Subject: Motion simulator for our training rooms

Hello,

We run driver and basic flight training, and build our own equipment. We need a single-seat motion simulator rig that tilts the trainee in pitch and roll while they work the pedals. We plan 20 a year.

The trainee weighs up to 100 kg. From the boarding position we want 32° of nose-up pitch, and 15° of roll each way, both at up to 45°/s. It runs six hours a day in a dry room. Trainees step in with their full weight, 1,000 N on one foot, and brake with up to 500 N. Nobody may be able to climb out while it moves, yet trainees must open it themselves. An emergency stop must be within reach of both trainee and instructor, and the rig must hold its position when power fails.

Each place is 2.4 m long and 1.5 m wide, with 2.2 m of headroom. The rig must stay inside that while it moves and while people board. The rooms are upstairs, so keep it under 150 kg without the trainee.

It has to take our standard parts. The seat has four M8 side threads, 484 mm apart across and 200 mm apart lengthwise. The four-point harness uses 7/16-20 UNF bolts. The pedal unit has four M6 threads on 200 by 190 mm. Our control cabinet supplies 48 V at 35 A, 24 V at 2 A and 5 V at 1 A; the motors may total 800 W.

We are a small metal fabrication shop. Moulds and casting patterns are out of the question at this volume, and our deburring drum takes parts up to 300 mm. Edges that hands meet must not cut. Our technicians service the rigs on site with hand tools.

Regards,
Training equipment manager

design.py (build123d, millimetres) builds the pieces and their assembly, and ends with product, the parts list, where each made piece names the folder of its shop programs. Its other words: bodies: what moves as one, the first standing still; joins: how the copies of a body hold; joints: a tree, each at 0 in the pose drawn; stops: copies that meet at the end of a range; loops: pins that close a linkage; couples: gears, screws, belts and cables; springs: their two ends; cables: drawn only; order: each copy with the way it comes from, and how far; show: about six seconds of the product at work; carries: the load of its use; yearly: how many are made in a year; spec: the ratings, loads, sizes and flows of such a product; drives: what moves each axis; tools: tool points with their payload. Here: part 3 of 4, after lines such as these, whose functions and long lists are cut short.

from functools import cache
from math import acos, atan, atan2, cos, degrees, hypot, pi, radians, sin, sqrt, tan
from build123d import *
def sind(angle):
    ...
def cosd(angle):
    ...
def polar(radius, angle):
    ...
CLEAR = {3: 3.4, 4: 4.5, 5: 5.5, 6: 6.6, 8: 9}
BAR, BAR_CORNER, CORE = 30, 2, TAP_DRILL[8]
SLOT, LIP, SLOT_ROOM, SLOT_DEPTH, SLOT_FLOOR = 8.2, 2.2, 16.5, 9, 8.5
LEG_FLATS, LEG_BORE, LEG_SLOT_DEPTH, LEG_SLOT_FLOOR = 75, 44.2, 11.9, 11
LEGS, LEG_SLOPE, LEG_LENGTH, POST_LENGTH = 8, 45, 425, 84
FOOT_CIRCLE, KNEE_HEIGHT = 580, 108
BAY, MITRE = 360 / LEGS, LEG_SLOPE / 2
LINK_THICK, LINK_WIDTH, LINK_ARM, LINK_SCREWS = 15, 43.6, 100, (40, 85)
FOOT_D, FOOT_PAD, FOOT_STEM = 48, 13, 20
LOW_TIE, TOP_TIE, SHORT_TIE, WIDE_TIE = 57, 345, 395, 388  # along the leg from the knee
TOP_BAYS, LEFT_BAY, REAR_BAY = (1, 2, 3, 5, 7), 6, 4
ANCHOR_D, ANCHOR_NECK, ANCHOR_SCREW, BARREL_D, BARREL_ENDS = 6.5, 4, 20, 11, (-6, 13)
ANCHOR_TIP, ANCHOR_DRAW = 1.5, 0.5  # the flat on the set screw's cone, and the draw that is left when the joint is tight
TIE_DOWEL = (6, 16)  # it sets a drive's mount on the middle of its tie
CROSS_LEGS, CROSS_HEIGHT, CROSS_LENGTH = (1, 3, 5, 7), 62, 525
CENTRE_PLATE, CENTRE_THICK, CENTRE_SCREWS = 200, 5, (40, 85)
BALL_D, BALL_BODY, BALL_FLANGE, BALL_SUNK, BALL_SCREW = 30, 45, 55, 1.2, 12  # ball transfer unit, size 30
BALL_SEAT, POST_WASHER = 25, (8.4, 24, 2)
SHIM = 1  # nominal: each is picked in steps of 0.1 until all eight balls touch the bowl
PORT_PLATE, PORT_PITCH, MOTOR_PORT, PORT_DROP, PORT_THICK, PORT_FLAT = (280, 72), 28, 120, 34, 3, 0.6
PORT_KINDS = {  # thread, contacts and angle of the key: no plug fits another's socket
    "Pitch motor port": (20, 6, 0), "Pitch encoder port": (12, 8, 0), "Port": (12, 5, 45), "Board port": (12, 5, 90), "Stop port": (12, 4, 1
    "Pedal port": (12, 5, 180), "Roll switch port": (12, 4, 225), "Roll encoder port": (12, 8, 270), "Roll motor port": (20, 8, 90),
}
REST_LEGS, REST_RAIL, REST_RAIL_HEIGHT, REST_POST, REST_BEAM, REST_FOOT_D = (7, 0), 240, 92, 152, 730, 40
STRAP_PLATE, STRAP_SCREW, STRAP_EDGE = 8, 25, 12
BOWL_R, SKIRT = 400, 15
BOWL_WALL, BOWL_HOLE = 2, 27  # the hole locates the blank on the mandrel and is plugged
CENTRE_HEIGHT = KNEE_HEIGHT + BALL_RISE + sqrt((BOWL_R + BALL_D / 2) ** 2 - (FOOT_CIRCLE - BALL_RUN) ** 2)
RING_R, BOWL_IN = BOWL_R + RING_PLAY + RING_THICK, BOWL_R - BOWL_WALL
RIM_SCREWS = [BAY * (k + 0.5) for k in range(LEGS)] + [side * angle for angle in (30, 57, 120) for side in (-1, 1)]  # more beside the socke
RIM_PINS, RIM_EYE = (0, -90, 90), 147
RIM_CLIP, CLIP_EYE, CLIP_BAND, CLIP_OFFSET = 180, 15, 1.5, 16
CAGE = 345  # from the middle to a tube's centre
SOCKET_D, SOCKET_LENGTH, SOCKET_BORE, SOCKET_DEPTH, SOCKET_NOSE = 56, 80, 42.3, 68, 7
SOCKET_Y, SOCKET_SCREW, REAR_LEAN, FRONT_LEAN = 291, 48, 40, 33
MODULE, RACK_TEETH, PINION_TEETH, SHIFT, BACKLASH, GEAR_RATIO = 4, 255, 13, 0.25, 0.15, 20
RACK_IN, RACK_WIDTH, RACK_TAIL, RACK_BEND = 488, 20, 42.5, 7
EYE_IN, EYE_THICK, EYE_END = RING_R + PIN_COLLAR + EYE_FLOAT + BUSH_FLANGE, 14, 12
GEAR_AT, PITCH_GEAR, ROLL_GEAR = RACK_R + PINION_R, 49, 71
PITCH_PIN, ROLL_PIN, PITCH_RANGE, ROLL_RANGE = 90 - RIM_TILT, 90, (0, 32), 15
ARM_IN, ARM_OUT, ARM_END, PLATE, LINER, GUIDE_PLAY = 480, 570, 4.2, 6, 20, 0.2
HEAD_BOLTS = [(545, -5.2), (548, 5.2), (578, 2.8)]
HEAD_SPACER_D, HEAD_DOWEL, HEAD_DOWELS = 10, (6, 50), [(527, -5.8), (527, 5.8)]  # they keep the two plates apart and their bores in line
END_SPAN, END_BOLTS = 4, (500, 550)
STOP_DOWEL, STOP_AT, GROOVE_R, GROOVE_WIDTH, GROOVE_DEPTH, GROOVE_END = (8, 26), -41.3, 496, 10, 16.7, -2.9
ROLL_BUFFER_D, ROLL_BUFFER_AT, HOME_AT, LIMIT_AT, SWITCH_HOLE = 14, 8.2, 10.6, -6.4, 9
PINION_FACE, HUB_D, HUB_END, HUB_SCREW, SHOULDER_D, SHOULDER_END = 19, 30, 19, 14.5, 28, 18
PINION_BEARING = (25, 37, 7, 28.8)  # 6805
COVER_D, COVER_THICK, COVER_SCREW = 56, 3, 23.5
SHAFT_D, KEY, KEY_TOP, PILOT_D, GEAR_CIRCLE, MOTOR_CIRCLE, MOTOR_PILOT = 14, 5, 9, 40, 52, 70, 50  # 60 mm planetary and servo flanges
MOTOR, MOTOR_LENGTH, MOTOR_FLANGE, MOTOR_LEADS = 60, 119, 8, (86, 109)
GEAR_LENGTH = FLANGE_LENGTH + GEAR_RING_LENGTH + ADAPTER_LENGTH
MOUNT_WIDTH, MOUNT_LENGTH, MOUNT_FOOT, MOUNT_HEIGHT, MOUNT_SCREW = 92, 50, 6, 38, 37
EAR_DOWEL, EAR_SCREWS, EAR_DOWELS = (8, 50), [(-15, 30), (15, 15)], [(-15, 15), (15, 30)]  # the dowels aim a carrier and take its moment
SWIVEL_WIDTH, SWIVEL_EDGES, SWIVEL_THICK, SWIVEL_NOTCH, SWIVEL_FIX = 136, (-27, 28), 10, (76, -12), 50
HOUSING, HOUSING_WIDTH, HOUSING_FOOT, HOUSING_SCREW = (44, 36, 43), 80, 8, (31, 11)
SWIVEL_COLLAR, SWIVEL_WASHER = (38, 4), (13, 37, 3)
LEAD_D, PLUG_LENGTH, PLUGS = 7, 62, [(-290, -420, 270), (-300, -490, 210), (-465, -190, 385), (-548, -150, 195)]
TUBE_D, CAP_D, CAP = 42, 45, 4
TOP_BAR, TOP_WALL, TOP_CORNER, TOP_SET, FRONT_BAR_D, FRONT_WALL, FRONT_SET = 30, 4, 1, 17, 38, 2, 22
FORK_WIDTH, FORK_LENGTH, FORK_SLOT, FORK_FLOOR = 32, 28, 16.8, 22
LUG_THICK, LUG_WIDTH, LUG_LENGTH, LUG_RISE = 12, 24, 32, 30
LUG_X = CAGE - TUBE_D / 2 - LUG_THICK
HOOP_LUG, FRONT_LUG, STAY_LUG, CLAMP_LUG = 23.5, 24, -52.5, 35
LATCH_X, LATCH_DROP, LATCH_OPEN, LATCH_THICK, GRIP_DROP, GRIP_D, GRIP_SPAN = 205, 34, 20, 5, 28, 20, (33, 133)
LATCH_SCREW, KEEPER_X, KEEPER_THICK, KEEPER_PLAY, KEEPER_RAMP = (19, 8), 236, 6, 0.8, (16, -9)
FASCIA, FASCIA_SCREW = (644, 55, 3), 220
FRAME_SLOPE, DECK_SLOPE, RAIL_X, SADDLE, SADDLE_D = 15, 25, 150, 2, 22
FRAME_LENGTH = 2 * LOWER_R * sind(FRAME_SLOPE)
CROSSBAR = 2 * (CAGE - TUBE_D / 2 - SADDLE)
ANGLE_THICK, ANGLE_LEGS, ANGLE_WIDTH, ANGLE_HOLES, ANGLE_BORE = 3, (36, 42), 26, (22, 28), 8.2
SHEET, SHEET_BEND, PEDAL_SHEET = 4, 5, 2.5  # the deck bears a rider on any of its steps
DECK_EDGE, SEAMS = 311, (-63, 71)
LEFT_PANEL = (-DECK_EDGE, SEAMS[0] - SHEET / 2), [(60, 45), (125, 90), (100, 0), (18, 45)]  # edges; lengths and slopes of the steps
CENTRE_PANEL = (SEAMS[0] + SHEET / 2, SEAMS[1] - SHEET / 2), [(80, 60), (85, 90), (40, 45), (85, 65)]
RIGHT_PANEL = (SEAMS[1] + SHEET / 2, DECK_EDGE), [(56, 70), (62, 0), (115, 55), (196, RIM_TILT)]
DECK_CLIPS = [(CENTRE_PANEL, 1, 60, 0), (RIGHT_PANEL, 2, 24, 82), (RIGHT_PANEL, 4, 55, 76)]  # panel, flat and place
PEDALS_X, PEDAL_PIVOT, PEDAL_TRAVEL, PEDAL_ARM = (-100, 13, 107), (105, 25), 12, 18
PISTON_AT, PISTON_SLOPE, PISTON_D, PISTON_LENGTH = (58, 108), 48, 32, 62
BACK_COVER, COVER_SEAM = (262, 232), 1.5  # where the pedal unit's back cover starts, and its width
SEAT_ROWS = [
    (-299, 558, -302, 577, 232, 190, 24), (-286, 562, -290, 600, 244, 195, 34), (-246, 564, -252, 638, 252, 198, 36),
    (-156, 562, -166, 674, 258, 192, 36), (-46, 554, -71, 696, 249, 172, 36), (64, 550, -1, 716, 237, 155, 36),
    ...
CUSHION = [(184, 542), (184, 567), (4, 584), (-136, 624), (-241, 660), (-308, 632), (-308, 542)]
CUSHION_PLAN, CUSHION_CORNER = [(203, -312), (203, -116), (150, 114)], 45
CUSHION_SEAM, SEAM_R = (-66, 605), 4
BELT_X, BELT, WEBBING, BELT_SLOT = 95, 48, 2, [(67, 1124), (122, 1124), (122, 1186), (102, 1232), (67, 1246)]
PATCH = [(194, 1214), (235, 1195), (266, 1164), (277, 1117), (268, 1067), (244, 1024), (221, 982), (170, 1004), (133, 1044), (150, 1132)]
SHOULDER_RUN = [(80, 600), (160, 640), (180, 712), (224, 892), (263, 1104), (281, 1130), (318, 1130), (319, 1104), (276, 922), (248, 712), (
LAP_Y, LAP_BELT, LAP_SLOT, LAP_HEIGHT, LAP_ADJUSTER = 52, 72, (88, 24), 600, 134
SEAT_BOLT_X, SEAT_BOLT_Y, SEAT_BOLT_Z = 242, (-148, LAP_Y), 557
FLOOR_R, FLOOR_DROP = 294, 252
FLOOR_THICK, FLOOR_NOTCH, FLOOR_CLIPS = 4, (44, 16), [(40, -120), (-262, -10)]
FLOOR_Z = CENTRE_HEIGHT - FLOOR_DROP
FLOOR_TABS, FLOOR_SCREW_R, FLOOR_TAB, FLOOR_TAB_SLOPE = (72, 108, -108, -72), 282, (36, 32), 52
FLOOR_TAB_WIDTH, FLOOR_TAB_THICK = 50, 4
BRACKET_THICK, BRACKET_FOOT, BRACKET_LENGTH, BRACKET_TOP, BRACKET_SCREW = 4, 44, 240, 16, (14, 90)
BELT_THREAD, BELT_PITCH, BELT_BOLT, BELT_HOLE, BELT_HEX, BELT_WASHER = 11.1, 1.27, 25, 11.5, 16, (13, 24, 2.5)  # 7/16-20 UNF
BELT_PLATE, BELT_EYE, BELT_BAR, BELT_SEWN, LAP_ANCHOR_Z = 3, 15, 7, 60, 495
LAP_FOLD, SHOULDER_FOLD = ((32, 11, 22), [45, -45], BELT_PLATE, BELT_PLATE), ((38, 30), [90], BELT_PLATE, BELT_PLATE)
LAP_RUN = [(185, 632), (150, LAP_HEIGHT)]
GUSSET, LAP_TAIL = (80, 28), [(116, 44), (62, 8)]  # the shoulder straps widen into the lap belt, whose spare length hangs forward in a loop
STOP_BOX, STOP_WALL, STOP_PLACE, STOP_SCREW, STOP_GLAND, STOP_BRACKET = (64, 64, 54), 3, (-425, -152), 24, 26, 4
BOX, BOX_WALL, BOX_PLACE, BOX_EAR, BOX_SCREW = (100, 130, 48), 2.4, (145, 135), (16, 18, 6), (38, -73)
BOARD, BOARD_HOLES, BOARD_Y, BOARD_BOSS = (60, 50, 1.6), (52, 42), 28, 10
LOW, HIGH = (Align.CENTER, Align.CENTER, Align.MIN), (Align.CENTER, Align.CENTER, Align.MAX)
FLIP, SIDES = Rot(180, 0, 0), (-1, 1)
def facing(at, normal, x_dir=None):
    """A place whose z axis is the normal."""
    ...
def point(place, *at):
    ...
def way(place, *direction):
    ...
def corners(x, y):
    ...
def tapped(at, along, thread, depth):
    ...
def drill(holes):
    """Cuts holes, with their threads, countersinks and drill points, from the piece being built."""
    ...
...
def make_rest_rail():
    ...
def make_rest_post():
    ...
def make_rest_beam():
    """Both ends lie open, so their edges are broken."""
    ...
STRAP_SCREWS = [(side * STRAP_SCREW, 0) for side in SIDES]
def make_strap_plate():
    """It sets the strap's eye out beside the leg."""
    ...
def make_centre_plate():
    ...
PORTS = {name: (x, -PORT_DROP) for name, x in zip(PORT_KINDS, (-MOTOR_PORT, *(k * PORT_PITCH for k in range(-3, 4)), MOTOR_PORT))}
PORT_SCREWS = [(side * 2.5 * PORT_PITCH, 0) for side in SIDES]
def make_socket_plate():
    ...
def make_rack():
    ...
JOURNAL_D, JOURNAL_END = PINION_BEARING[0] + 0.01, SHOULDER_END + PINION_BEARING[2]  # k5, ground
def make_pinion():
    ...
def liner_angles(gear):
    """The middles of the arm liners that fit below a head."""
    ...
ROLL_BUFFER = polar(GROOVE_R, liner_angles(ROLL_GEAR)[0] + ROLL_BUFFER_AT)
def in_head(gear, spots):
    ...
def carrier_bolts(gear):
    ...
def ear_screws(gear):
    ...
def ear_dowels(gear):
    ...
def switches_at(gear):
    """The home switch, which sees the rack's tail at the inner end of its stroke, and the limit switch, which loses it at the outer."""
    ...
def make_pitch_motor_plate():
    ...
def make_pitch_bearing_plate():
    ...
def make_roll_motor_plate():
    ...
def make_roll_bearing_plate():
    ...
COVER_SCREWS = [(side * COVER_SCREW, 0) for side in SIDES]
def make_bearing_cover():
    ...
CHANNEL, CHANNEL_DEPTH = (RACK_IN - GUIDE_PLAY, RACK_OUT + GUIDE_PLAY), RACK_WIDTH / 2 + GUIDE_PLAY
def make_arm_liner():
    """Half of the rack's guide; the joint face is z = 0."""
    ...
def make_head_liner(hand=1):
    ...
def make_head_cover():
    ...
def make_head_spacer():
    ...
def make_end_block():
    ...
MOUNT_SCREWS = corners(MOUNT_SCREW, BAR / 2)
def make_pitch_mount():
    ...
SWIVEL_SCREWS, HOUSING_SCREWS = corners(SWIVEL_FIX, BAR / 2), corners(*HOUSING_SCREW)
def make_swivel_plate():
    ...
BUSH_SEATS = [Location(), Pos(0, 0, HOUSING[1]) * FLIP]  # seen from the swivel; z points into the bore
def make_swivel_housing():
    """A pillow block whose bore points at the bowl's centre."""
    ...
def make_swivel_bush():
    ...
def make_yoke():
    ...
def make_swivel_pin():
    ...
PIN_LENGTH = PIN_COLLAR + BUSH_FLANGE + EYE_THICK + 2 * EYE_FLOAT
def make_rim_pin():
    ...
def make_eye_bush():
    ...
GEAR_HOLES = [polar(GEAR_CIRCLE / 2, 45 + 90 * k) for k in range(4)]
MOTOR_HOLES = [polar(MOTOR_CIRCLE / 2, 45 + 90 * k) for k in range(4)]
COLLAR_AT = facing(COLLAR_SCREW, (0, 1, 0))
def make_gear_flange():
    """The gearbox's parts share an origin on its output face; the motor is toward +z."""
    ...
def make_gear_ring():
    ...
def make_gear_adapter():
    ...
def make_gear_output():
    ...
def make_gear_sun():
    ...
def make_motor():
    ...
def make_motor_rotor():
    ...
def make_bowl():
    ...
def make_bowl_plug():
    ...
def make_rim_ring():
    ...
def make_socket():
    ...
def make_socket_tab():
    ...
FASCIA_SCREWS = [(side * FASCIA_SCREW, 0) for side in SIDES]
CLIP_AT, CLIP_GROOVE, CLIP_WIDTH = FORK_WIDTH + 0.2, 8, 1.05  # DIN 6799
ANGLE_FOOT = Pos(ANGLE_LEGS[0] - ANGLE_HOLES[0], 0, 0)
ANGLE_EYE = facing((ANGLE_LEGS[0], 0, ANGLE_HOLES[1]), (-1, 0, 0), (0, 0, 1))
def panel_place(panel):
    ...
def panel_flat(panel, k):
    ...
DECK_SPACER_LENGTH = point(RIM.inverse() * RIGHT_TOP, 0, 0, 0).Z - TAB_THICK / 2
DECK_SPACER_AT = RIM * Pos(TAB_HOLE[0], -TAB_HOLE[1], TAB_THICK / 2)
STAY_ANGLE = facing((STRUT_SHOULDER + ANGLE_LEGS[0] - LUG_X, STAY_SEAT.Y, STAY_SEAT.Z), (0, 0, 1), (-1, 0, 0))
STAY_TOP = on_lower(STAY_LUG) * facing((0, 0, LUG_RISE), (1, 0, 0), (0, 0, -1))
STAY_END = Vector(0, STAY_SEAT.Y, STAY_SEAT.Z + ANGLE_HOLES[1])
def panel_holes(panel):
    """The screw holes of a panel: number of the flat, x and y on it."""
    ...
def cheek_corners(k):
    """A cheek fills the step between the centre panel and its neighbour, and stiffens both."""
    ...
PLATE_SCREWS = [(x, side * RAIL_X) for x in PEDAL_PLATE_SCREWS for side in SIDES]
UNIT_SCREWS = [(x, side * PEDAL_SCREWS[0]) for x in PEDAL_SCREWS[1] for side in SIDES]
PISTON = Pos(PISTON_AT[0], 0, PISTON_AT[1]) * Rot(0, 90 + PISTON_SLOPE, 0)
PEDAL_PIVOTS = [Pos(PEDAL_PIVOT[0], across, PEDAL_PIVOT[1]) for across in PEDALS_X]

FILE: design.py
def make_pedal_housing():
    """x runs forward from the heel."""
    with BuildPart() as housing:
        with BuildSketch(Plane.XZ) as side:
            Polygon((5, 0), (288, 0), (284, 72), (200, 66), (120, 46), (70, 26), (5, 18), align=None)
            fillet(side.vertices().sort_by(Axis.Y)[-1], 26)
            fillet(side.vertices().filter_by(lambda v: 60 < v.X < 210), 120)
        extrude(amount=200, both=True)
        with BuildSketch():
            with BuildLine():
                for s in SIDES:
                    ThreePointArc((0, s * 128), (130, s * 158), (290, s * 126))
                Line((0, -128), (0, 128))
                Line((290, -126), (290, 126))
            make_face()
        extrude(amount=100, mode=Mode.INTERSECT)
        with BuildPart(mode=Mode.PRIVATE) as seam:
            with BuildSketch():
                with Locations((BACK_COVER[0] + 50, 0)):
                    Rectangle(100, BACK_COVER[1])
                    Rectangle(100 - 2 * COVER_SEAM, BACK_COVER[1] - 2 * COVER_SEAM, mode=Mode.SUBTRACT)
            extrude(amount=100)
            extrude(side.sketch.moved(Pos(-COVER_SEAM, 0, -COVER_SEAM)), 200, both=True, mode=Mode.SUBTRACT)
        add(seam.part, mode=Mode.SUBTRACT)
        for pivot in PEDAL_PIVOTS:
            with Locations(pivot * PISTON * Pos(0, 0, PISTON_LENGTH - 8)):
                Cylinder(PISTON_D / 2 + 6, 58, align=LOW)
                Cylinder(PISTON_D / 2 + 4, 42, align=LOW, mode=Mode.SUBTRACT)
            with Locations(pivot):
                with Locations((12, 0, -15)):
                    Box(60, PEDAL_ARM + 0.4, 60, align=LOW, mode=Mode.SUBTRACT)
                Cylinder(4, PEDAL_ARM + 4, rotation=(90, 0, 0))
        with Locations(*UNIT_SCREWS):
            Cylinder(3, 12, align=LOW, mode=Mode.SUBTRACT)
    return housing.part


def make_pedal(width):
    with BuildPart() as pedal:
        extrude(ribbon([(0, 0), (16, 70), (40, 125)], 20, 100, Plane.XZ), PEDAL_ARM / 2, both=True)
        with BuildSketch(facing((26, 0, 114), (-cosd(28), 0, sind(28)), (0, 1, 0))):
            RectangleRounded(width, 76, 8)
        extrude(amount=7)
        Cylinder(4.05, PEDAL_ARM, rotation=(90, 0, 0), mode=Mode.SUBTRACT)
    return pedal.part


def make_pedal_spring():
    """The red spring pot with its fork."""
    with BuildPart() as pot:
        with Locations(PISTON):
            with Locations((0, 0, 6)):
                Cone(PISTON_D / 2 - 5, PISTON_D / 2, 14, align=LOW)
            with Locations((0, 0, 20)):
                Cylinder(PISTON_D / 2, PISTON_LENGTH - 20, align=LOW)
            with Locations((0, 0, 8)):
                Box(20, PEDAL_ARM + 12, 36, align=HIGH)
            Cylinder(4, PEDAL_ARM + 20, rotation=(90, 0, 0))
        add(make_pedal(58), mode=Mode.SUBTRACT)
    return pot.part


# ---------------------------------------------------------------- seat
def seat_section(mid_y, mid_z, edge_y, edge_z, half, flat, thick):
    rise = Vector(0, edge_y - mid_y, edge_z - mid_z)
    high, wing, lip = rise.length, half - flat, min(0.9 * thick, 0.45 * (half - flat))
    edge = (half, 0.88 * high - 0.2 * thick)
    front = [(0.5 * flat, 0), (flat, 0.05 * high), (flat + 0.62 * (wing - lip), 0.45 * high), (half - 1.1 * lip, 0.88 * high), (half - 0.5 * lip, high), edge]
    back = [(0.5 * flat, -thick), (flat + 0.25 * wing, 0.05 * high - 0.85 * thick), (half - 0.22 * wing, 0.4 * high - 0.5 * thick), edge]
    curves = []
    for half_run, hand in ((front, 1), (back, -1)):
        run = [*((-x, h) for x, h in reversed(half_run)), (0, half_run[0][1]), *half_run]
        spots = [Vector(hand * x, mid_y, mid_z) + rise.normalized() * h for x, h in run]
        curves.append(Edge.make_spline(spots, parameters=[k / (len(run) - 1) for k in range(len(run))]))
    return Face(Wire(curves))


@cache
def seat_shell():
    with BuildPart() as shell:
        loft([seat_section(*row) for row in SEAT_ROWS])
    return shell.part


SEAT_BOSSES = [(side * SEAT_BOLT_X, y, SEAT_BOLT_Z) for side in SIDES for y in SEAT_BOLT_Y]


def make_seat():
    with BuildPart() as cushion:
        with BuildSketch(Plane.YZ) as side:
            Polygon(*CUSHION, align=None)
            fillet(side.vertices().filter_by(lambda v: -150 < v.X < 100), 300)
            fillet(side.vertices().filter_by(lambda v: v.X < -200 and v.Y > 600), 45)
            fillet(side.vertices().filter_by(lambda v: v.X < -200 and v.Y < 560), 26)
        extrude(amount=CUSHION_PLAN[0][0], both=True)
        with BuildSketch(Plane.XY.offset(500)) as plan:
            Polygon(*CUSHION_PLAN, *((-x, y) for x, y in reversed(CUSHION_PLAN)), align=None)
            fillet(plan.vertices().group_by(Axis.Y)[0], CUSHION_CORNER)
        extrude(amount=200, mode=Mode.INTERSECT)
        with Locations((0, *CUSHION_SEAM)):
            Cylinder(SEAM_R, 2 * SEAT_BOLT_X, rotation=(0, 90, 0), mode=Mode.SUBTRACT)
    with BuildPart() as seat:
        add(seat_shell())
        add(cushion.part)
        for x, y, z in SEAT_BOSSES:
            with Locations(facing((x, y, z), (-x, 0, 0))):
                Cylinder(16, 50, align=LOW)
                Cylinder(4, 20, align=LOW, mode=Mode.SUBTRACT)
        with BuildSketch(Plane.XZ) as slots:
            Polygon(*BELT_SLOT, align=None)
            fillet(slots.vertices().filter_by(lambda v: v.Y > BELT_SLOT[0][1] + 1), 13)
            mirror(about=Plane.YZ)
        extrude(amount=-400, mode=Mode.SUBTRACT)
        with BuildSketch(Plane.YZ):
            with Locations((LAP_Y, LAP_RUN[0][1] - 4)):
                SlotOverall(LAP_SLOT[0] + LAP_SLOT[1] / 2, LAP_SLOT[1])
        extrude(amount=300, both=True, mode=Mode.SUBTRACT)
    return seat.part


def make_wear_patch(side):
    """A sewn leatherette panel on a shoulder wing."""
    with BuildPart() as patch:
        with BuildSketch(Plane.XZ):
            with BuildLine():
                Spline(*PATCH[:7])
                Spline(*PATCH[6:9])
                Spline(*PATCH[8:], PATCH[0])
            make_face()
        extrude(amount=-400)
        add(seat_shell().moved(Pos(0, -2.5, 0)), mode=Mode.INTERSECT)
        add(seat_shell(), mode=Mode.SUBTRACT)
        if side < 0:
            mirror(about=Plane.YZ, mode=Mode.REPLACE)
    return patch.part


def plate_tip(fold):
    """The middle of the bar that ends an anchor plate; x points along the webbing."""
    start, length = flats(*fold)[-1]
    return start * Pos(length - BELT_BAR / 2, 0, BELT_PLATE / 2)


def make_belt_plate(fold, width):
    """An anchor plate of the harness: a bolt hole, and a slot for the sewn loop."""
    with BuildPart() as plate:
        extrude(folded(*fold), width / 2 + 6, both=True)
        with Locations((BELT_EYE, 0, 0)):
            Hole(BELT_HOLE / 2, 2 * BELT_PLATE)
        with Locations(plate_tip(fold) * Pos(-BELT_BAR / 2 - WEBBING, 0, 0)):
            Box(2 * WEBBING, width + 2, 2 * BELT_PLATE, mode=Mode.SUBTRACT)
    return plate.part


def belt_loop(width):
    """The webbing's end, round a plate's bar and sewn back on itself."""
    with BuildPart() as loop:
        with BuildSketch(Plane.XZ):
            RectangleRounded(BELT_BAR + 2 * WEBBING, BELT_PLATE + 2 * WEBBING, WEBBING)
            Rectangle(BELT_SEWN, 2 * WEBBING, align=(Align.MIN, Align.CENTER))
            Rectangle(BELT_BAR, BELT_PLATE, mode=Mode.SUBTRACT)
        extrude(amount=width / 2, both=True)
    return loop.part


@cache
def make_harness():
    lap_tips, shoulder_tips = ([plate * plate_tip(fold) for plate in plates] for plates, fold in ((LAP_PLATES, LAP_FOLD), (SHOULDER_PLATES, SHOULDER_FOLD)))
    lap_end, shoulder_end = (point(tips[1], BELT_SEWN / 2, 0, 0) for tips in (lap_tips, shoulder_tips))
    run = [(lap_end.X, lap_end.Z), (lap_end.X, LAP_RUN[0][1]), *LAP_RUN]
    with BuildPart() as harness:
        extrude(ribbon([*run, *((-x, z) for x, z in reversed(run))], WEBBING, 8, Plane.XZ.offset(-LAP_Y)), LAP_BELT / 2, both=True)
        for side in SIDES:
            extrude(ribbon([*SHOULDER_RUN, (shoulder_end.Y, shoulder_end.Z)], WEBBING, 8, Plane.YZ.offset(side * BELT_X)), BELT / 2, both=True)
            with BuildSketch(Plane(on_run(SHOULDER_RUN, 0, side * (BELT_X - BELT / 2)))):
                Polygon(*[(0, GUSSET[0] / 2), (-side * GUSSET[1], -GUSSET[0] / 2), (0, -GUSSET[0] / 2)][::side], align=None)
            extrude(amount=WEBBING / 2, both=True)
        with BuildSketch(Plane.XY.offset(LAP_HEIGHT)):
            for (half, sag), mode in zip(LAP_TAIL, (Mode.ADD, Mode.SUBTRACT)):
                with Locations((0, LAP_Y - LAP_BELT / 2)):
                    Ellipse(half, sag, mode=mode)
        extrude(amount=WEBBING / 2, both=True)
        for tips, width in ((lap_tips, LAP_BELT), (shoulder_tips, BELT)):
            with Locations(*tips):
                add(belt_loop(width))
    return harness.part


def make_belt_fitting(width, length, thick):
    """A buckle or adjuster; the webbing runs through it along y."""
    with BuildPart() as fitting:
        with Locations((0, 0, -2.5)):
            Box(width + 6, length, thick, align=LOW)
        fillet(fitting.edges().group_by(Axis.Z)[-1], 2)
        Box(width, length, WEBBING, mode=Mode.SUBTRACT)
    return fitting.part


BRACKET_MID = sum(SEAT_BOLT_Y) / 2
BRACKET_FOLD = (BRACKET_FOOT, SEAT_BOLT_Z + BRACKET_TOP - FLOOR_Z), [90], BRACKET_THICK, 1.5 * BRACKET_THICK
BRACKETS = [FLOOR * Pos(0, BRACKET_MID, 0) * Rot(0, 0, 90 - 90 * side) * Pos(SEAT_BOLT_X + BRACKET_THICK - BRACKET_FOOT, 0, 0) for side in SIDES]
BRACKET_FEET = [Pos(BRACKET_SCREW[0], side * BRACKET_SCREW[1], 0) for side in SIDES]
BRACKET_EYES = [facing((BRACKET_FOOT, y - BRACKET_MID, SEAT_BOLT_Z - FLOOR_Z), (1, 0, 0)) for y in SEAT_BOLT_Y]
BRACKET_ANCHORS = [facing((BRACKET_FOOT, side * (LAP_Y - BRACKET_MID), LAP_ANCHOR_Z - FLOOR_Z), (1, 0, 0)) for side in SIDES]  # one piece serves both sides


def make_seat_bracket():
    with BuildPart() as bracket:
        extrude(folded(*BRACKET_FOLD), BRACKET_LENGTH / 2, both=True)
        with Locations(*BRACKET_FEET):
            Hole(CLEAR[6] / 2, 2 * BRACKET_THICK)
        with Locations(*BRACKET_EYES):
            Hole(CLEAR[8] / 2, 2 * BRACKET_THICK)
        with Locations(*BRACKET_ANCHORS):
            Hole(BELT_HOLE / 2, 2 * BRACKET_THICK)
    return bracket.part


FLOOR_TAB_FOLD = FLOOR_TAB, [FLOOR_TAB_SLOPE], FLOOR_TAB_THICK, FLOOR_TAB_THICK
FLOOR_TAB_DROP = FLOOR_DROP + FLOOR_THICK + FLOOR_TAB_THICK
FLOOR_TAB_R = (sqrt(BOWL_IN ** 2 - FLOOR_TAB_WIDTH ** 2 / 4 - FLOOR_TAB[1] ** 2 / 4) - FLOOR_TAB_DROP * cosd(FLOOR_TAB_SLOPE)) / sind(FLOOR_TAB_SLOPE) - FLOOR_TAB[0]
CLINCH_HOLE = 8.7


def make_floor_tab():
    with BuildPart() as tab:
        extrude(folded(*FLOOR_TAB_FOLD), FLOOR_TAB_WIDTH / 2, both=True)
        with Locations((FLOOR_SCREW_R - FLOOR_TAB_R, 0, 0)):
            Hole(CLINCH_HOLE / 2)
    return tab.part


FLOOR_SCREWS = [polar(FLOOR_SCREW_R, angle - 90) for angle in FLOOR_TABS]
BRACKET_SCREWS = [tuple((bracket * foot).position)[:2] for bracket in BRACKETS for foot in BRACKET_FEET]
BELT_ANCHORS = [tuple(point(plate, BELT_EYE, 0, 0))[:2] for plate in SHOULDER_PLATES]
BOX_SCREWS = [(side * BOX_SCREW[0], BOX_SCREW[1]) for side in SIDES]
SEAT_FLOOR_HOLES = [tapped(point(FLOOR.inverse() * BOX_AT, x, y, 0), (0, 0, -1), 4, FLOOR_THICK + 2) for x, y in BOX_SCREWS]


def floor_outline():
    with BuildSketch() as outline:
        Circle(FLOOR_R)
        with Locations((0, -FLOOR_R)):
            RectangleRounded(FLOOR_NOTCH[0], 2 * FLOOR_NOTCH[1], 8, mode=Mode.SUBTRACT)
        with Locations(*FLOOR_SCREWS, *BRACKET_SCREWS):
            Circle(CLEAR[6] / 2, mode=Mode.SUBTRACT)
        with Locations(*BELT_ANCHORS):
            Circle(BELT_HOLE / 2, mode=Mode.SUBTRACT)
    return outline.sketch


def make_seat_floor():
    with BuildPart() as floor:
        extrude(floor_outline(), -FLOOR_THICK)
        drill(SEAT_FLOOR_HOLES)
    return floor.part


BOARD_SCREWS = corners(BOARD_HOLES[0] / 2, BOARD_HOLES[1] / 2)
BOARD_AT = Pos(0, BOARD_Y, BOX[2] - BOX_WALL - BOARD_BOSS) * Rot(0, 180, 0)
GLAND_AT = facing((0, BOX[1] / 2, 13), (0, 1, 0), (1, 0, 0))


def make_sensor_box():
    with BuildPart() as box:
        with BuildSketch():
            RectangleRounded(*BOX[:2], 6)
        extrude(amount=BOX[2])
        offset(amount=-BOX_WALL, openings=box.faces().sort_by(Axis.Z)[0])
        with Locations(*BOX_SCREWS):
            Box(*BOX_EAR, align=LOW)
            Hole(CLEAR[4] / 2)
        with Locations(*(BOARD_AT * Pos(x, y, 0) for x, y in BOARD_SCREWS)):
            Cylinder(4, BOARD_BOSS, align=HIGH)
            Hole(1.15, BOARD_BOSS)
        with Locations(GLAND_AT):
            Hole(6.2, 2 * BOX_WALL)
    return box.part


def make_attitude_board():
    with BuildPart() as board:
        Box(*BOARD, align=LOW)
        with Locations(*BOARD_SCREWS):
            Hole(1.6)
    return board.part


def make_board_screw():
    with BuildPart() as screw:
        revolve(turned([(0, -9.5), (0.3, -9.5), (1.45, -7.2), (1.45, 0), (2.75, 0), (2.75, 1.4), (1.8, 2.4), (0, 2.4)]), Axis.Z)
    return screw.part


# ---------------------------------------------------------------- places
HERE, UP, ALONG_X = Location(), (0, 0, 1), (1, 0, 0)


def lifted(places, height):
    return [place * Pos(0, 0, height) for place in places]


def turned_over(places, height=0):
    return [place * Pos(0, 0, height) * FLIP for place in places]


def pattern(places, spots, height=0):
    return [place * Pos(x, y, height) for place in places for x, y in spots]


def crosswise(places):
    return [place * Rot(0, 0, 90) for place in places]


def both_tubes(place, x=CAGE):
    return [Pos(side * x, 0, 0) * place for side in SIDES]


def inward(at, x):
    """A pair of places at both sides of the cage that face its middle."""
    return [facing((side * x, at.Y, at.Z), (-side, 0, 0)) for side in SIDES]


def lug_pair(place):
    """Two lugs against the inner sides of the tubes."""
    return both_tubes(place * Pos(0, 0, -LUG_THICK / 2), LUG_X + LUG_THICK / 2)


def strut_place(x, start, end):
    return facing((x, start.Y, start.Z), (0, end.Y - start.Y, end.Z - start.Z), ALONG_X)


def eye_place(seat):
    """An eye bolt, turned into the strap's plane."""
    return facing(seat.position, way(seat, *UP), way(STRAP_AT, *UP).cross(way(seat, *UP)))


def on_run(run, k, x):
    """The middle of a strap's straight, facing forward."""
    (y0, z0), (y1, z1) = run[k:k + 2]
    return facing((x, (y0 + y1) / 2, (z0 + z1) / 2), (0, z0 - z1, y1 - y0), ALONG_X)


# Base
TIES = [(bay, LOW_TIE) for bay in range(LEGS)] + [(bay, TOP_TIE) for bay in TOP_BAYS] + [(REAR_BAY, SHORT_TIE), (LEFT_BAY, WIDE_TIE), (0, WIDE_TIE)]
TIE_ENDS = [(bay, along, side, y) for bay, along in TIES for side in SIDES for y in tie_cores(along)]


def anchor_place(bay, along, side, y):
    normal, shank = -Vector(side * LEG_SIDE.X, LEG_SIDE.Y, LEG_SIDE.Z), Vector(-side, 0, 0)
    return tie_frame(bay, along) * facing((side * core_end(along, y), y, 0), normal, shank - normal * shank.dot(normal))

LEG_TOPS = lifted(LEG_FRAMES, LEG_LENGTH)
BARRELS = [tie_frame(bay, along) * Pos(side * (core_end(along, y) - ANCHOR_SCREW), y, 0) * FLIP for bay, along, side, y in TIE_ENDS]
POST_BOLTS = [knee * facing(POST_SEATS[0]["at"], (0, -1, 0)) for knee in KNEES]
POST_BACKS = turned_over([bolt for k, bolt in enumerate(POST_BOLTS) if k not in CROSS_LEGS], -LEG_FLATS)
CROSS_NUTS = [bar * Pos(BAR_INNER - radius, 0, BAR / 2) for bar in FLOOR_BARS for radius in CENTRE_SCREWS]
PORT_FACE = tie_frame(REAR_BAY, LOW_TIE) * Pos(0, 0, BAR / 2)
REST_RAILS = [KNEES[k] * facing((0, -(LEG_FLATS + REST_RAIL) / 2, REST_RAIL_HEIGHT - KNEE_HEIGHT), ALONG_X, (0, 1, 0)) for k in REST_LEGS]
REST_FEET = [KNEES[k] * Pos(0, -(LEG_FLATS + BAR) / 2 - REST_RAIL, -POST_LENGTH) for k in REST_LEGS]
REST_POSTS = [foot * facing((0, 0, REST_POST / 2), ALONG_X, UP) for foot in REST_FEET]
REST_TOP = Pos(0, *tuple(point(REST_FEET[0], 0, 0, REST_POST + BAR))[1:])
REST_ENDS = [(rail, REST_RAIL, side) for side in (1, -1) for rail in REST_RAILS] + [(post, REST_POST, 1) for post in REST_POSTS]  # at the base, at the posts, at the beam
REST_ANCHORS = [bar * facing((side * length / 2, 0, 0), (-side, 0, 0), (0, 0, -1)) for bar, length, side in REST_ENDS]
BARRELS += [anchor * facing((0, 0, ANCHOR_SCREW), ALONG_X, UP) for anchor in REST_ANCHORS]

PLACES = {
    "Leg": LEG_FRAMES,
    "Post": KNEES,
    "Knee link": [knee * facing((-LINK_THICK / 2, 0, 0), ALONG_X, (0, 1, 0)) for knee in KNEES],
    "Link screw": [leg * facing((0, LEG_FLATS / 2 - LEG_SLOT_DEPTH, z), (0, 1, 0)) for leg in LEG_FRAMES for z in LINK_SCREWS],
    "Post screw": lifted(POST_BOLTS, -LEG_SLOT_DEPTH),
    "Post washer": POST_BACKS,
    "Post nut": lifted(POST_BACKS, POST_WASHER[2]),
    "Foot": lifted(KNEES, -KNEE_HEIGHT),
    "Foot nut": turned_over(KNEES, -POST_LENGTH),
    "Ball shim": LEG_TOPS,
    "Ball housing": lifted(LEG_TOPS, SHIM),
    "Ball": lifted(LEG_TOPS, SHIM - BALL_SUNK),
    "Ball set screw": [top * facing((0, BALL_BODY / 2 + 6, -BALL_SCREW), (0, 1, 0)) for top in LEG_TOPS],
    **{name: [tie_frame(*tie) for tie in TIES if tie[1] == along] for name, along in (("Low tie", LOW_TIE), ("Top tie", TOP_TIE), ("Short tie", SHORT_TIE), ("Wide tie", WIDE_TIE))},
    "Anchor": [anchor_place(*end) for end in TIE_ENDS],
    "Anchor barrel": BARRELS,
    "Anchor screw": lifted(BARRELS, ANCHOR_NECK / 2 + ANCHOR_DRAW + 8),
    "Floor bar": FLOOR_BARS,
    "Centre plate": [Rot(0, 0, BAY * (CROSS_LEGS[0] + 0.5)) * Pos(0, 0, CROSS_HEIGHT + BAR / 2)],
    "Cross nut": [*CROSS_NUTS, *pattern([STRAP_FOOT], STRAP_SCREWS)],
    "Cross screw": lifted(CROSS_NUTS, CENTRE_THICK),
    "Strap plate": [STRAP_FOOT],
    "Strap plate screw": pattern([STRAP_FOOT], STRAP_SCREWS, STRAP_PLATE),
    "Floor eye": [eye_place(EYE_SEATS[0])],
    "Floor eye nut": turned_over(EYE_SEATS[:1], -STRAP_PLATE),
    "Strap link": [STRAP_AT * link for link in STRAP_LINKS],
    "Strap": [STRAP_AT],
    "Rest rail": REST_RAILS,
    "Rest post": REST_POSTS,
    "Rest beam": lifted([REST_TOP], -BAR / 2),
    "Rest anchor": REST_ANCHORS,
    "Rest foot": lifted(REST_FEET, POST_LENGTH - KNEE_HEIGHT),
    "Rest foot nut": turned_over(REST_FEET),
    "Rest buffer": both_tubes(REST_TOP),
    "Buffer nut": both_tubes(REST_TOP),
    "Socket plate": [PORT_FACE],
    "Tie nut": [*pattern([PORT_FACE], PORT_SCREWS), *pattern([PITCH_MOUNT], MOUNT_SCREWS), *pattern([SWIVEL_PLATE], SWIVEL_SCREWS)],
    "Socket plate screw": pattern([PORT_FACE], PORT_SCREWS, PORT_THICK),
    **{name: pattern([PORT_FACE], [spot], PORT_THICK) for name, spot in PORTS.items()},
    **{nut: turned_over(pattern([PORT_FACE], [PORTS[name] for name, kind in PORT_KINDS.items() if kind[0] == d])) for nut, d in (("Port nut", 12), ("Motor port nut", 20))},
    "Tie dowel": lifted([PITCH_MOUNT, SWIVEL_PLATE], SWIVEL_THICK - TIE_DOWEL[1]),
    "Pitch mount": [PITCH_MOUNT],
    "Mount screw": pattern([PITCH_MOUNT], MOUNT_SCREWS, MOUNT_FOOT),
    "Swivel plate": [SWIVEL_PLATE],
    "Swivel plate screw": pattern([SWIVEL_PLATE], SWIVEL_SCREWS, SWIVEL_THICK),
    "Swivel housing": [HOUSING_AT],
    "Housing screw": pattern([HOUSING_AT], HOUSING_SCREWS, HOUSING_FOOT),
    "Swivel bush": [SWIVEL * seat for seat in BUSH_SEATS],
    "Yoke": [YOKE_AT],
    "Swivel pin": turned_over([SWIVEL], HOUSING[1] + SWIVEL_END),
    "Swivel washer": turned_over([SWIVEL], -SWIVEL_END),
    "Swivel screw": turned_over([SWIVEL], -SWIVEL_END - SWIVEL_WASHER[2]),
}

# Drives: carrier, angle of the pinion, angle of the rim pin, and the turn that brings the motor's side to +z
DRIVES = [(PITCH_CARRIER, PITCH_GEAR, PITCH_PIN, HERE), (ROLL_CARRIER, ROLL_GEAR, ROLL_PIN, FLIP)]
OUTSIDE = LINER + PLATE
GEAR_AXES = [carrier * Rot(0, 0, gear) * Pos(GEAR_AT, 0, 0) * hand for carrier, gear, _, hand in DRIVES]
PINIONS = [carrier * Rot(0, 0, gear) * Pos(GEAR_AT, 0, 0) * Rot(0, 0, (gear - pin) * RACK_TEETH / 360 % 1 * 360 / PINION_TEETH) * hand for carrier, gear, pin, hand in DRIVES]
MOTORS = [axis * Pos(0, 0, OUTSIDE + GEAR_LENGTH) * Rot(0, 0, 90 * k) for k, axis in enumerate(GEAR_AXES)]  # the leads point down
RACKS = [carrier * Rot(0, 0, pin) for carrier, _, pin, _ in DRIVES]
COVERS = turned_over(GEAR_AXES, -OUTSIDE)
SWITCHES = [carrier * Pos(*switches_at(gear)[k], 0) * hand for k in range(2) for carrier, gear, _, hand in DRIVES]  # both home switches, then both limit switches


def in_drives(spots):
    """Places on both carriers, with z toward the motor."""
    return [carrier * Pos(*at, 0) * hand for carrier, gear, _, hand in DRIVES for at in spots(gear)]


PLACES |= {
    "Pitch motor plate": lifted([PITCH_CARRIER], LINER),
    "Pitch bearing plate": lifted([PITCH_CARRIER], -OUTSIDE),
    "Roll motor plate": lifted([ROLL_CARRIER], -OUTSIDE),
    "Roll bearing plate": lifted([ROLL_CARRIER], LINER),
    "Arm liner": [carrier * Rot(0, 0, middle) * hand * turn for carrier, gear, _, hand in DRIVES for middle in liner_angles(gear) for turn in (FLIP, HERE)],
    "Head liner": [carrier * Rot(0, 0, gear) for carrier, gear, _, _ in DRIVES],
    "Head cover": [carrier * Rot(0, 0, gear) * FLIP for carrier, gear, _, _ in DRIVES],
    "End block": [carrier * Rot(0, 0, ARM_END + END_SPAN / 2) for carrier, _, _, _ in DRIVES],
    "Carrier bolt": lifted(in_drives(carrier_bolts), OUTSIDE),
    "Carrier nut": turned_over(in_drives(carrier_bolts), -OUTSIDE),
    "Head spacer": turned_over(in_drives(lambda gear: in_head(gear, HEAD_BOLTS)), LINER),
    "Head dowel": turned_over(in_drives(lambda gear: in_head(gear, HEAD_DOWELS)), HEAD_DOWEL[1] / 2 + 0.5),
    "Ear dowel": turned_over(in_drives(ear_dowels), EAR_DOWEL[1] / 2),
    "Roll buffer": pattern([ROLL_CARRIER], [ROLL_BUFFER], -CHANNEL_DEPTH),
    "Stop dowel": [rack * Pos(*polar(GROOVE_R, STOP_AT), 0) * hand * Pos(0, 0, -RACK_WIDTH / 2) for rack, (_, _, _, hand) in zip(RACKS, DRIVES)],
    "Ear screw": [carrier * Pos(*at, 0) * turn * Pos(0, 0, OUTSIDE) for carrier, gear, _, _ in DRIVES for at in ear_screws(gear) for turn in (HERE, FLIP)],
    "Rack": RACKS,
    "Eye bush": [rack * facing((EYE_IN, 0, 0), ALONG_X) for rack in RACKS],
    "Pinion": PINIONS,
    "Pinion screw": [pinion * facing((KEY_TOP + 6, 0, HUB_SCREW), ALONG_X) for pinion in PINIONS],
    "Pinion outer ring": lifted(GEAR_AXES, -JOURNAL_END),
    "Pinion inner ring": lifted(GEAR_AXES, -JOURNAL_END),
    "Bearing cover": COVERS,
    "Cover screw": pattern(COVERS, COVER_SCREWS, COVER_THICK),
    **{name: lifted(GEAR_AXES, OUTSIDE) for name in ("Gear flange", "Gear ring", "Gear adapter", "Gear sun")},
    "Gear output": lifted(PINIONS, OUTSIDE),
    "Collar screw": [axis * COLLAR_AT for axis in lifted(GEAR_AXES, OUTSIDE)],
    "Gear screw": turned_over(pattern(GEAR_AXES, GEAR_HOLES), LINER),
    "Motor": MOTORS,
    "Motor rotor": MOTORS,
    "Motor screw": pattern(MOTORS, MOTOR_HOLES, MOTOR_FLANGE),
    "Plug": [Pos(*at) for at in PLUGS[::2]],
    "Encoder plug": [Pos(*at) for at in PLUGS[1::2]],
    "Home switch": turned_over(SWITCHES[:2], -RACK_WIDTH / 2 - 1),
    "Limit switch": turned_over(SWITCHES[2:], -RACK_WIDTH / 2 - 1),
    "Switch nut": turned_over(SWITCHES, -OUTSIDE),
}

# Bowl
SEATED = BOWL_IN - 0.1  # a flat face lies on the bowl's hollow at its edges
SOCKETS = [socket_frame(side, y, heading) for y, heading in ((SOCKET_Y, REAR_HEADING), (-SOCKET_Y, LOWER_HEADING)) for side in SIDES]
TAB_PLACES = [Rot(0, 0, angle - 90) * Pos(FLOOR_TAB_R, 0, CENTRE_HEIGHT - FLOOR_TAB_DROP) for angle in FLOOR_TABS]
PIN_PLACES = [on_rim(angle, RING_R) for angle in RIM_PINS]
BRACKET_BOLTS = [bracket * foot for bracket in BRACKETS for foot in BRACKET_FEET]
BELT_BOLTS = pattern([*LAP_PLATES, *SHOULDER_PLATES], [(BELT_EYE, 0)])
BELT_BACKS = [*turned_over(BELT_BOLTS[:2], -BRACKET_THICK), *turned_over(BELT_BOLTS[2:], -FLOOR_THICK)]

PLACES |= {
    "Bowl": [RIM],
    "Bowl plug": lifted([RIM], -sqrt(BOWL_R ** 2 - BOWL_HOLE ** 2 / 4)),
    "Rim ring": [RIM],
    "Socket tab": [RIM * turn for turn in (Rot(0, 180, 0), HERE, Rot(0, 0, 180), FLIP)],
    "Socket": SOCKETS,
    "Socket screw": [socket * facing((SOCKET_D / 2, 0, SOCKET_SCREW), ALONG_X) for socket in SOCKETS],
    "Rim screw": [*(on_rim(angle, RING_R) for angle in RIM_SCREWS), on_rim(RIM_CLIP, RING_R + CLIP_BAND)],
    "Rim clip": [on_rim(RIM_CLIP, RING_R)],
    "Rim nut": [on_rim(angle, SEATED) * FLIP for angle in (*RIM_SCREWS, RIM_CLIP, RIM_EYE)],
    "Rim eye": [eye_place(EYE_SEATS[1])],
    "Rim pin": PIN_PLACES,
    "Pin screw": [on_rim(angle, SEATED) * FLIP for angle in RIM_PINS],
    "Pin washer": lifted(PIN_PLACES, PIN_LENGTH),
    "Pin nut": lifted(PIN_PLACES, PIN_LENGTH + 1.6),
    "Floor tab": TAB_PLACES,
    "Clinch nut": turned_over(pattern(TAB_PLACES, [(FLOOR_SCREW_R - FLOOR_TAB_R, 0)])),
    "Seat floor": [FLOOR],
    "Floor screw": pattern([FLOOR], FLOOR_SCREWS),
    "Seat bracket": BRACKETS,
    "Bracket screw": lifted(BRACKET_BOLTS, BRACKET_THICK),
    "Bracket nut": turned_over(BRACKET_BOLTS, -FLOOR_THICK),
    "Seat": [HERE],
    "Left patch": [HERE],
    "Right patch": [HERE],
    "Seat screw": [facing((side * BELT_FACE, y, SEAT_BOLT_Z), (side, 0, 0)) for side in SIDES for y in SEAT_BOLT_Y],
    "Harness": [HERE],
    "Adjuster": [on_run(SHOULDER_RUN, 1, side * BELT_X) for side in SIDES],
    "Buckle": [facing((0, LAP_Y, LAP_HEIGHT), UP, (0, 1, 0))],
    "Lap adjuster": [facing((side * LAP_ADJUSTER, LAP_Y, LAP_HEIGHT), UP, (0, 1, 0)) for side in SIDES],
    "Lap plate": LAP_PLATES,
    "Shoulder plate": SHOULDER_PLATES,
    "Belt screw": lifted(BELT_BOLTS, BELT_PLATE),
    "Belt washer": BELT_BACKS,
    "Belt nut": lifted(BELT_BACKS, BELT_WASHER[2]),
    "Sensor box": [BOX_AT],
    "Box screw": pattern([BOX_AT], BOX_SCREWS, BOX_EAR[2]),
    "Attitude board": [BOX_AT * BOARD_AT],
    "Board screw": pattern([BOX_AT * BOARD_AT], BOARD_SCREWS, BOARD[2]),
    "Stop bracket": [STOP_BOX_AT],
    "Stop box": [STOP_BOX_AT],
    "Stop box screw": turned_over(pattern([STOP_BOX_AT], STOP_SCREWS), -STOP_BRACKET),
    "Stop button": [STOP_BOX_AT * BUTTON_AT],
    "Contact block": lifted([STOP_BOX_AT * BUTTON_AT], -STOP_WALL),
    "Gland": [BOX_AT * GLAND_AT, STOP_BOX_AT * STOP_OUTLET],
    "Gland nut": turned_over([BOX_AT * GLAND_AT], -BOX_WALL),
}

# Cage and canopy
ONWARD, BACKWARD = facing((0, 0, 0), ALONG_X, UP), facing((0, 0, 0), (-1, 0, 0), UP)
FASCIA_AT = TOP * facing((0, -TOP_PITCH - TOP_BAR / 2, 0), (0, -1, 0), ALONG_X)
HINGE_PINS = inward(HINGE.position, CAGE + FORK_WIDTH / 2)
LATCHES = [TOP * Pos(side * LATCH_X, 0, -LATCH_DROP) * Rot(0, 0, 90 + 90 * side) for side in SIDES]
CLAMP_ANGLES = [FRAME * facing((side * (LUG_X - ANGLE_LEGS[0]), -BAR / 2, 0), (0, -1, 0), (side, 0, 0)) for side in SIDES]
CLAMP_AT = FRAME * facing((0, -BAR / 2 - ANGLE_HOLES[1], 0), ALONG_X, (0, -1, 0))
STAY_PIN = facing((STRUT_SHOULDER - LUG_X, STAY_END.Y, STAY_END.Z), (-1, 0, 0))

PLACES |= {
    "Rear tube": both_tubes(REAR_START),
    "Lower tube": both_tubes(LOWER_START),
    "Tube plug": lifted(SOCKETS, SOCKET_LENGTH - SOCKET_DEPTH),
    "Hoop": both_tubes(HOOP_START),
    "Cap": [*both_tubes(REAR_END * ONWARD), *both_tubes(LOWER_TIP * ONWARD), *both_tubes(HOOP_START * BACKWARD)],
    "Latch bar": [TOP],
    "Canopy bar": [TOP * Pos(0, -TOP_PITCH, 0)],
    "Fascia": [FASCIA_AT],
    "Fascia screw": pattern([FASCIA_AT], FASCIA_SCREWS, FASCIA[2]),
    "Front bar": [LOWER_TIP * facing((-FRONT_SET, 0, 0), (0, 1, 0), UP)],
    "Hinge fork": both_tubes(FORK_AT * Rot(90, 0, 0)),
    "Hinge eye": both_tubes(HINGE * BACKWARD),
    "Hinge pin": HINGE_PINS,
    "Hinge clip": lifted(HINGE_PINS, CLIP_AT),
    "Lug": [*lug_pair(STRUT_TOP), *lug_pair(STRUT_FOOT), *lug_pair(CLAMP_AT * Rot(0, 0, CLAMP_LUG)), lug_pair(STAY_TOP)[0]],
    "Shoulder screw": [*inward(STRUT_TOP.position, LUG_X), *inward(STRUT_FOOT.position, LUG_X), inward(STAY_TOP.position, LUG_X)[0], STAY_PIN],
    "Gas spring": [strut_place(side * STRUT_X, STRUT_TOP.position, STRUT_FOOT.position) for side in SIDES],
    "Gas spring rod": [strut_place(side * STRUT_X, STRUT_FOOT.position, STRUT_TOP.position) for side in SIDES],
    "Stay": [strut_place(-STRUT_X, STAY_TOP.position, STAY_END)],
    "Stay nut": turned_over([STAY_PIN], -ANGLE_THICK),
    "Latch hook": [TOP * facing((side * KEEPER_X, 0, -LATCH_DROP), ALONG_X, (0, 1, 0)) for side in SIDES],
    "Latch base": LATCHES,
    "Latch lever": LATCHES,
    "Red grip": LATCHES[:1],
    "Pale grip": LATCHES[1:],
    "Latch screw": turned_over(pattern(LATCHES, [(LATCH_SCREW[0], side * LATCH_SCREW[1]) for side in SIDES]), LATCH_DROP - TOP_BAR / 2 - 3),
}

# Deck
PANELS = (LEFT_PANEL, CENTRE_PANEL, RIGHT_PANEL)


def panel_spots(flat):
    return [panel_flat(panel, k) * Pos(x, y, 0) for panel in PANELS for k, x, y in panel_holes(panel) if k == flat]


TRAY_SPOTS, RAMP_SPOTS = panel_spots(0), panel_spots(1)
TUBE_SIDES = [place for angle in TUBE_BOLTS for place in inward(on_lower(angle).position, CAGE + TUBE_D / 2)]
CLIPS = [*(panel_flat(panel, k) * Pos(x, y, 0) * FLIP for panel, k, x, y in DECK_CLIPS), *crosswise(pattern([FLOOR], FLOOR_CLIPS))]
ANGLES = [*CLAMP_ANGLES, STAY_ANGLE]
ANGLE_FEET = [angle * ANGLE_FOOT for angle in ANGLES]
PEDALS = [PEDAL_BASE * pivot for pivot in PEDAL_PIVOTS]

PLACES |= {
    "Crossbar": [BEARER, FRAME, FRAME * Pos(0, -FRAME_LENGTH, 0) * Rot(0, 0, 180)],
    "Saddle": [on_lower(angle) * facing((side * CROSSBAR / 2, 0, 0), (-side, 0, 0), (0, 1, 0)) for angle in TUBE_BOLTS for side in SIDES],
    "Tube sleeve": TUBE_SIDES,
    "Tube washer": turned_over(TUBE_SIDES),
    "Tube screw": turned_over(TUBE_SIDES, -1.6),
    "Rail": crosswise(pattern([FRAME], [(side * RAIL_X, -FRAME_LENGTH / 2) for side in SIDES])),
    "Rail screw": [FRAME * facing((side * RAIL_X, (end * (FRAME_LENGTH + BAR - 2 * SLOT_DEPTH) - FRAME_LENGTH) / 2, 0), (0, end, 0)) for end in SIDES for side in SIDES],
    "Angle": ANGLES,
    "Angle nut": ANGLE_FEET[:2],
    "Angle screw": lifted(ANGLE_FEET[:2], ANGLE_THICK),
    "Clamp lever": [angle * ANGLE_EYE * Pos(0, 0, ANGLE_THICK) for angle in CLAMP_ANGLES],
    "Stay foot screw": lifted(ANGLE_FEET[2:], ANGLE_THICK),
    "Stay foot nut": turned_over(ANGLE_FEET[2:], -SHEET),
    **{name: [panel_place(panel)] for name, panel in zip(("Left panel", "Centre panel", "Right panel"), PANELS)},
    **{name: [facing(cheek_corners(k)[0] + Vector(SEAMS[k] - SHEET / 2, 0, 0), ALONG_X, (0, 1, 0))] for k, name in enumerate(("Left cheek", "Right cheek"))},
    "Cable clip": CLIPS,
    "Tray nut": crosswise(turned_over(TRAY_SPOTS, SHEET)),
    "Tray screw": turned_over(TRAY_SPOTS),
    "Ramp nut": crosswise(RAMP_SPOTS),
    "Ramp screw": lifted(RAMP_SPOTS, SHEET),
    "Deck spacer": [DECK_SPACER_AT],
    "Spacer screw": lifted([DECK_SPACER_AT], DECK_SPACER_LENGTH + SHEET),
    "Pedal plate": lifted([PEDAL_BASE], -PEDAL_SHEET),
    "Rail nut": pattern([PEDAL_BASE], PLATE_SCREWS, -PEDAL_SHEET),
    "Plate screw": pattern([PEDAL_BASE], PLATE_SCREWS),
    "Pedal housing": [PEDAL_BASE],
    "Pedal screw": turned_over(pattern([PEDAL_BASE], UNIT_SCREWS), -PEDAL_SHEET),
    "Throttle pedal": PEDALS[:1],
    "Pedal": PEDALS[1:],
    "Pedal spring": PEDALS,
}


def placed(name, piece):
    return [place * piece for place in PLACES[name]]


if __name__ == "__main__":
    assembly = Compound(children=[
        *placed("Leg", make_leg()),  # Leg
        *placed("Post", make_post()),  # Post
        *placed("Knee link", make_knee_link()),  # Knee link
        *placed("Link screw", make_screw("button", 8, 16)),  # Link screw
        *placed("Post screw", make_screw("button", 8, 80)),  # Post screw
        *placed("Post washer", make_washer(*POST_WASHER)),  # Post washer
        *placed("Post nut", make_nut(8, 13, 6.8, 2.4)),  # Post nut
        *placed("Foot", make_foot(FOOT_D, 10)),  # Foot
        *placed("Foot nut", make_nut(10, 16, 8.4)),  # Foot nut
        *placed("Ball shim", make_ball_shim()),  # Ball shim
        *placed("Ball housing", make_ball_housing()),  # Ball housing
        *placed("Ball", make_ball()),  # Ball
        *placed("Ball set screw", make_set_screw(3, 6)),  # Ball set screw
        *placed("Low tie", make_low_tie()),  # Low tie
        *placed("Top tie", make_top_tie()),  # Top tie
        *placed("Short tie", make_short_tie()),  # Short tie
        *placed("Wide tie", make_wide_tie()),  # Wide tie
        *placed("Anchor", make_anchor(BAY / 2)),  # Anchor
        *placed("Anchor barrel", make_anchor_barrel()),  # Anchor barrel
        *placed("Anchor screw", make_set_screw(6, 8, ANCHOR_TIP)),  # Anchor screw
        *placed("Floor bar", make_floor_bar()),  # Floor bar
        *placed("Centre plate", make_centre_plate()),  # Centre plate
        *placed("Cross nut", make_slot_nut()),  # Cross nut
        *placed("Cross screw", make_screw("button", 6, 12)),  # Cross screw
        *placed("Strap plate", make_strap_plate()),  # Strap plate
        *placed("Strap plate screw", make_screw("button", 6, 16)),  # Strap plate screw
        *placed("Floor eye", make_eye_bolt()),  # Floor eye
        *placed("Floor eye nut", make_nut(6, 10, 5.2, 1.8)),  # Floor eye nut
        *placed("Strap link", make_strap_link()),  # Strap link
        *placed("Strap", make_strap()),  # Strap
        *placed("Rest rail", make_rest_rail()),  # Rest rail
        *placed("Rest post", make_rest_post()),  # Rest post
        *placed("Rest beam", make_rest_beam()),  # Rest beam
        *placed("Rest anchor", make_anchor(0)),  # Rest anchor
        *placed("Rest foot", make_foot(REST_FOOT_D, 8)),  # Rest foot
        *placed("Rest foot nut", make_nut(8, 13, 6.8)),  # Rest foot nut
        *placed("Rest buffer", make_rest_buffer()),  # Rest buffer
        *placed("Buffer nut", make_slot_nut()),  # Buffer nut
        *placed("Socket plate", make_socket_plate()),  # Socket plate
        *placed("Tie nut", make_slot_nut()),  # Tie nut
        *placed("Socket plate screw", make_screw("button", 6, 10)),  # Socket plate screw

        *placed("Pitch motor port", make_port(*PORT_KINDS["Pitch motor port"])),  # Pitch motor port
        *placed("Pitch encoder port", make_port(*PORT_KINDS["Pitch encoder port"])),  # Pitch encoder port
        *placed("Port", make_port(*PORT_KINDS["Port"])),  # Port
        *placed("Board port", make_port(*PORT_KINDS["Board port"])),  # Board port
        *placed("Stop port", make_port(*PORT_KINDS["Stop port"])),  # Stop port
        *placed("Pedal port", make_port(*PORT_KINDS["Pedal port"])),  # Pedal port
        *placed("Roll switch port", make_port(*PORT_KINDS["Roll switch port"])),  # Roll switch port
        *placed("Roll encoder port", make_port(*PORT_KINDS["Roll encoder port"])),  # Roll encoder port
        *placed("Roll motor port", make_port(*PORT_KINDS["Roll motor port"])),  # Roll motor port
        *placed("Port nut", make_nut(12, 18, 6)),  # Port nut
        *placed("Motor port nut", make_nut(20, 30, 10)),  # Motor port nut
        *placed("Tie dowel", make_dowel(*TIE_DOWEL)),  # Tie dowel
        *placed("Pitch mount", make_pitch_mount()),  # Pitch mount
        *placed("Mount screw", make_screw("button", 6, 14)),  # Mount screw
        *placed("Swivel plate screw", make_screw("button", 6, 18)),  # Swivel plate screw
        *placed("Swivel plate", make_swivel_plate()),  # Swivel plate
        *placed("Swivel housing", make_swivel_housing()),  # Swivel housing
        *placed("Housing screw", make_screw("button", 6, 16)),  # Housing screw
        *placed("Swivel bush", make_swivel_bush()),  # Swivel bush
        *placed("Yoke", make_yoke()),  # Yoke
        *placed("Swivel pin", make_swivel_pin()),  # Swivel pin
        *placed("Swivel washer", make_washer(*SWIVEL_WASHER)),  # Swivel washer
        *placed("Swivel screw", make_screw("cap", 12, 60)),  # Swivel screw
        *placed("Pitch motor plate", make_pitch_motor_plate()),  # Pitch motor plate
        *placed("Pitch bearing plate", make_pitch_bearing_plate()),  # Pitch bearing plate
        *placed("Roll motor plate", make_roll_motor_plate()),  # Roll motor plate
        *placed("Roll bearing plate", make_roll_bearing_plate()),  # Roll bearing plate
        *placed("Arm liner", make_arm_liner()),  # Arm liner
        *placed("Head liner", make_head_liner()),  # Head liner
        *placed("Head cover", make_head_cover()),  # Head cover
        *placed("End block", make_end_block()),  # End block
        *placed("Carrier bolt", make_screw("button", 6, 60)),  # Carrier bolt
        *placed("Carrier nut", make_nut(6, 10, 5.2, 1.8)),  # Carrier nut
        *placed("Head spacer", make_head_spacer()),  # Head spacer
        *placed("Head dowel", make_dowel(*HEAD_DOWEL)),  # Head dowel
        *placed("Ear dowel", make_dowel(*EAR_DOWEL)),  # Ear dowel
        *placed("Roll buffer", make_washer(6, ROLL_BUFFER_D, 2 * CHANNEL_DEPTH)),  # Roll buffer
        *placed("Stop dowel", make_dowel(*STOP_DOWEL)),  # Stop dowel
        *placed("Ear screw", make_screw("button", 6, 16)),  # Ear screw
        *placed("Rack", make_rack()),  # Rack
        *placed("Eye bush", make_eye_bush()),  # Eye bush
        *placed("Pinion", make_pinion()),  # Pinion
        *placed("Pinion screw", make_set_screw(5, 6)),  # Pinion screw
        *placed("Pinion outer ring", make_outer_ring(PINION_BEARING)),  # Pinion outer ring
        *placed("Pinion inner ring", make_inner_ring(PINION_BEARING)),  # Pinion inner ring
        *placed("Bearing cover", make_bearing_cover()),  # Bearing cover
        *placed("Cover screw", make_screw("button", 4, 8)),  # Cover screw
        *placed("Gear flange", make_gear_flange()),  # Gear flange
        *placed("Gear ring", make_gear_ring()),  # Gear ring
        *placed("Gear adapter", make_gear_adapter()),  # Gear adapter
        *placed("Gear sun", make_gear_sun()),  # Gear sun
        *placed("Gear output", make_gear_output()),  # Gear output
        *placed("Collar screw", make_screw("cap", 4, 12)),  # Collar screw
        *placed("Gear screw", make_screw("cap", 5, 12)),  # Gear screw
        *placed("Motor", make_motor()),  # Motor
        *placed("Motor rotor", make_motor_rotor()),  # Motor rotor
        *placed("Motor screw", make_screw("cap", 4, 16)),  # Motor screw
        *placed("Plug", make_plug()),  # Plug
        *placed("Encoder plug", make_plug()),  # Encoder plug
        *placed("Home switch", make_home_switch()),  # Home switch
        *placed("Limit switch", make_home_switch()),  # Limit switch
        *placed("Switch nut", make_nut(8, 13, 4)),  # Switch nut
        *placed("Bowl", make_bowl()),  # Bowl
        *placed("Bowl plug", make_bowl_plug()),  # Bowl plug
        *placed("Rim ring", make_rim_ring()),  # Rim ring
        *placed("Socket tab", make_socket_tab()),  # Socket tab
        *placed("Socket", make_socket()),  # Socket
        *placed("Socket screw", make_screw("countersunk", 8, 30)),  # Socket screw
        *placed("Rim screw", make_screw("button", 6, 25)),  # Rim screw
        *placed("Rim clip", make_rim_clip()),  # Rim clip
        *placed("Rim nut", make_nut(6, 10, 5.2, 1.8)),  # Rim nut
        *placed("Rim eye", make_eye_bolt()),  # Rim eye
        *placed("Rim pin", make_rim_pin()),  # Rim pin
        *placed("Pin screw", make_screw("cap", 8, 45)),  # Pin screw
        *placed("Pin washer", make_washer(8.4, 16, 1.6)),  # Pin washer
        *placed("Pin nut", make_nut(8, 13, 6.8, 2.4)),  # Pin nut
        *placed("Floor tab", make_floor_tab()),  # Floor tab
        *placed("Clinch nut", make_clinch_nut()),  # Clinch nut
        *placed("Seat floor", make_seat_floor()),  # Seat floor
        *placed("Floor screw", make_screw("button", 6, 16)),  # Floor screw
        *placed("Seat bracket", make_seat_bracket()),  # Seat bracket
        *placed("Bracket screw", make_screw("button", 6, 16)),  # Bracket screw
        *placed("Bracket nut", make_nut(6, 10, 5.2, 1.8)),  # Bracket nut
        *placed("Seat", make_seat()),  # Seat
        *placed("Left patch", make_wear_patch(-1)),  # Left patch
        *placed("Right patch", make_wear_patch(1)),  # Right patch
        *placed("Seat screw", make_screw("button", 8, 20)),  # Seat screw
        *placed("Harness", make_harness()),  # Harness
        *placed("Adjuster", make_belt_fitting(BELT, 34, 14)),  # Adjuster
        *placed("Buckle", make_belt_fitting(LAP_BELT, 62, 20)),  # Buckle
        *placed("Lap adjuster", make_belt_fitting(LAP_BELT, 22, 10)),  # Lap adjuster
        *placed("Lap plate", make_belt_plate(LAP_FOLD, LAP_BELT)),  # Lap plate
        *placed("Shoulder plate", make_belt_plate(SHOULDER_FOLD, BELT)),  # Shoulder plate
        *placed("Belt washer", make_washer(*BELT_WASHER)),  # Belt washer
        *placed("Belt screw", make_belt_bolt()),  # Belt screw
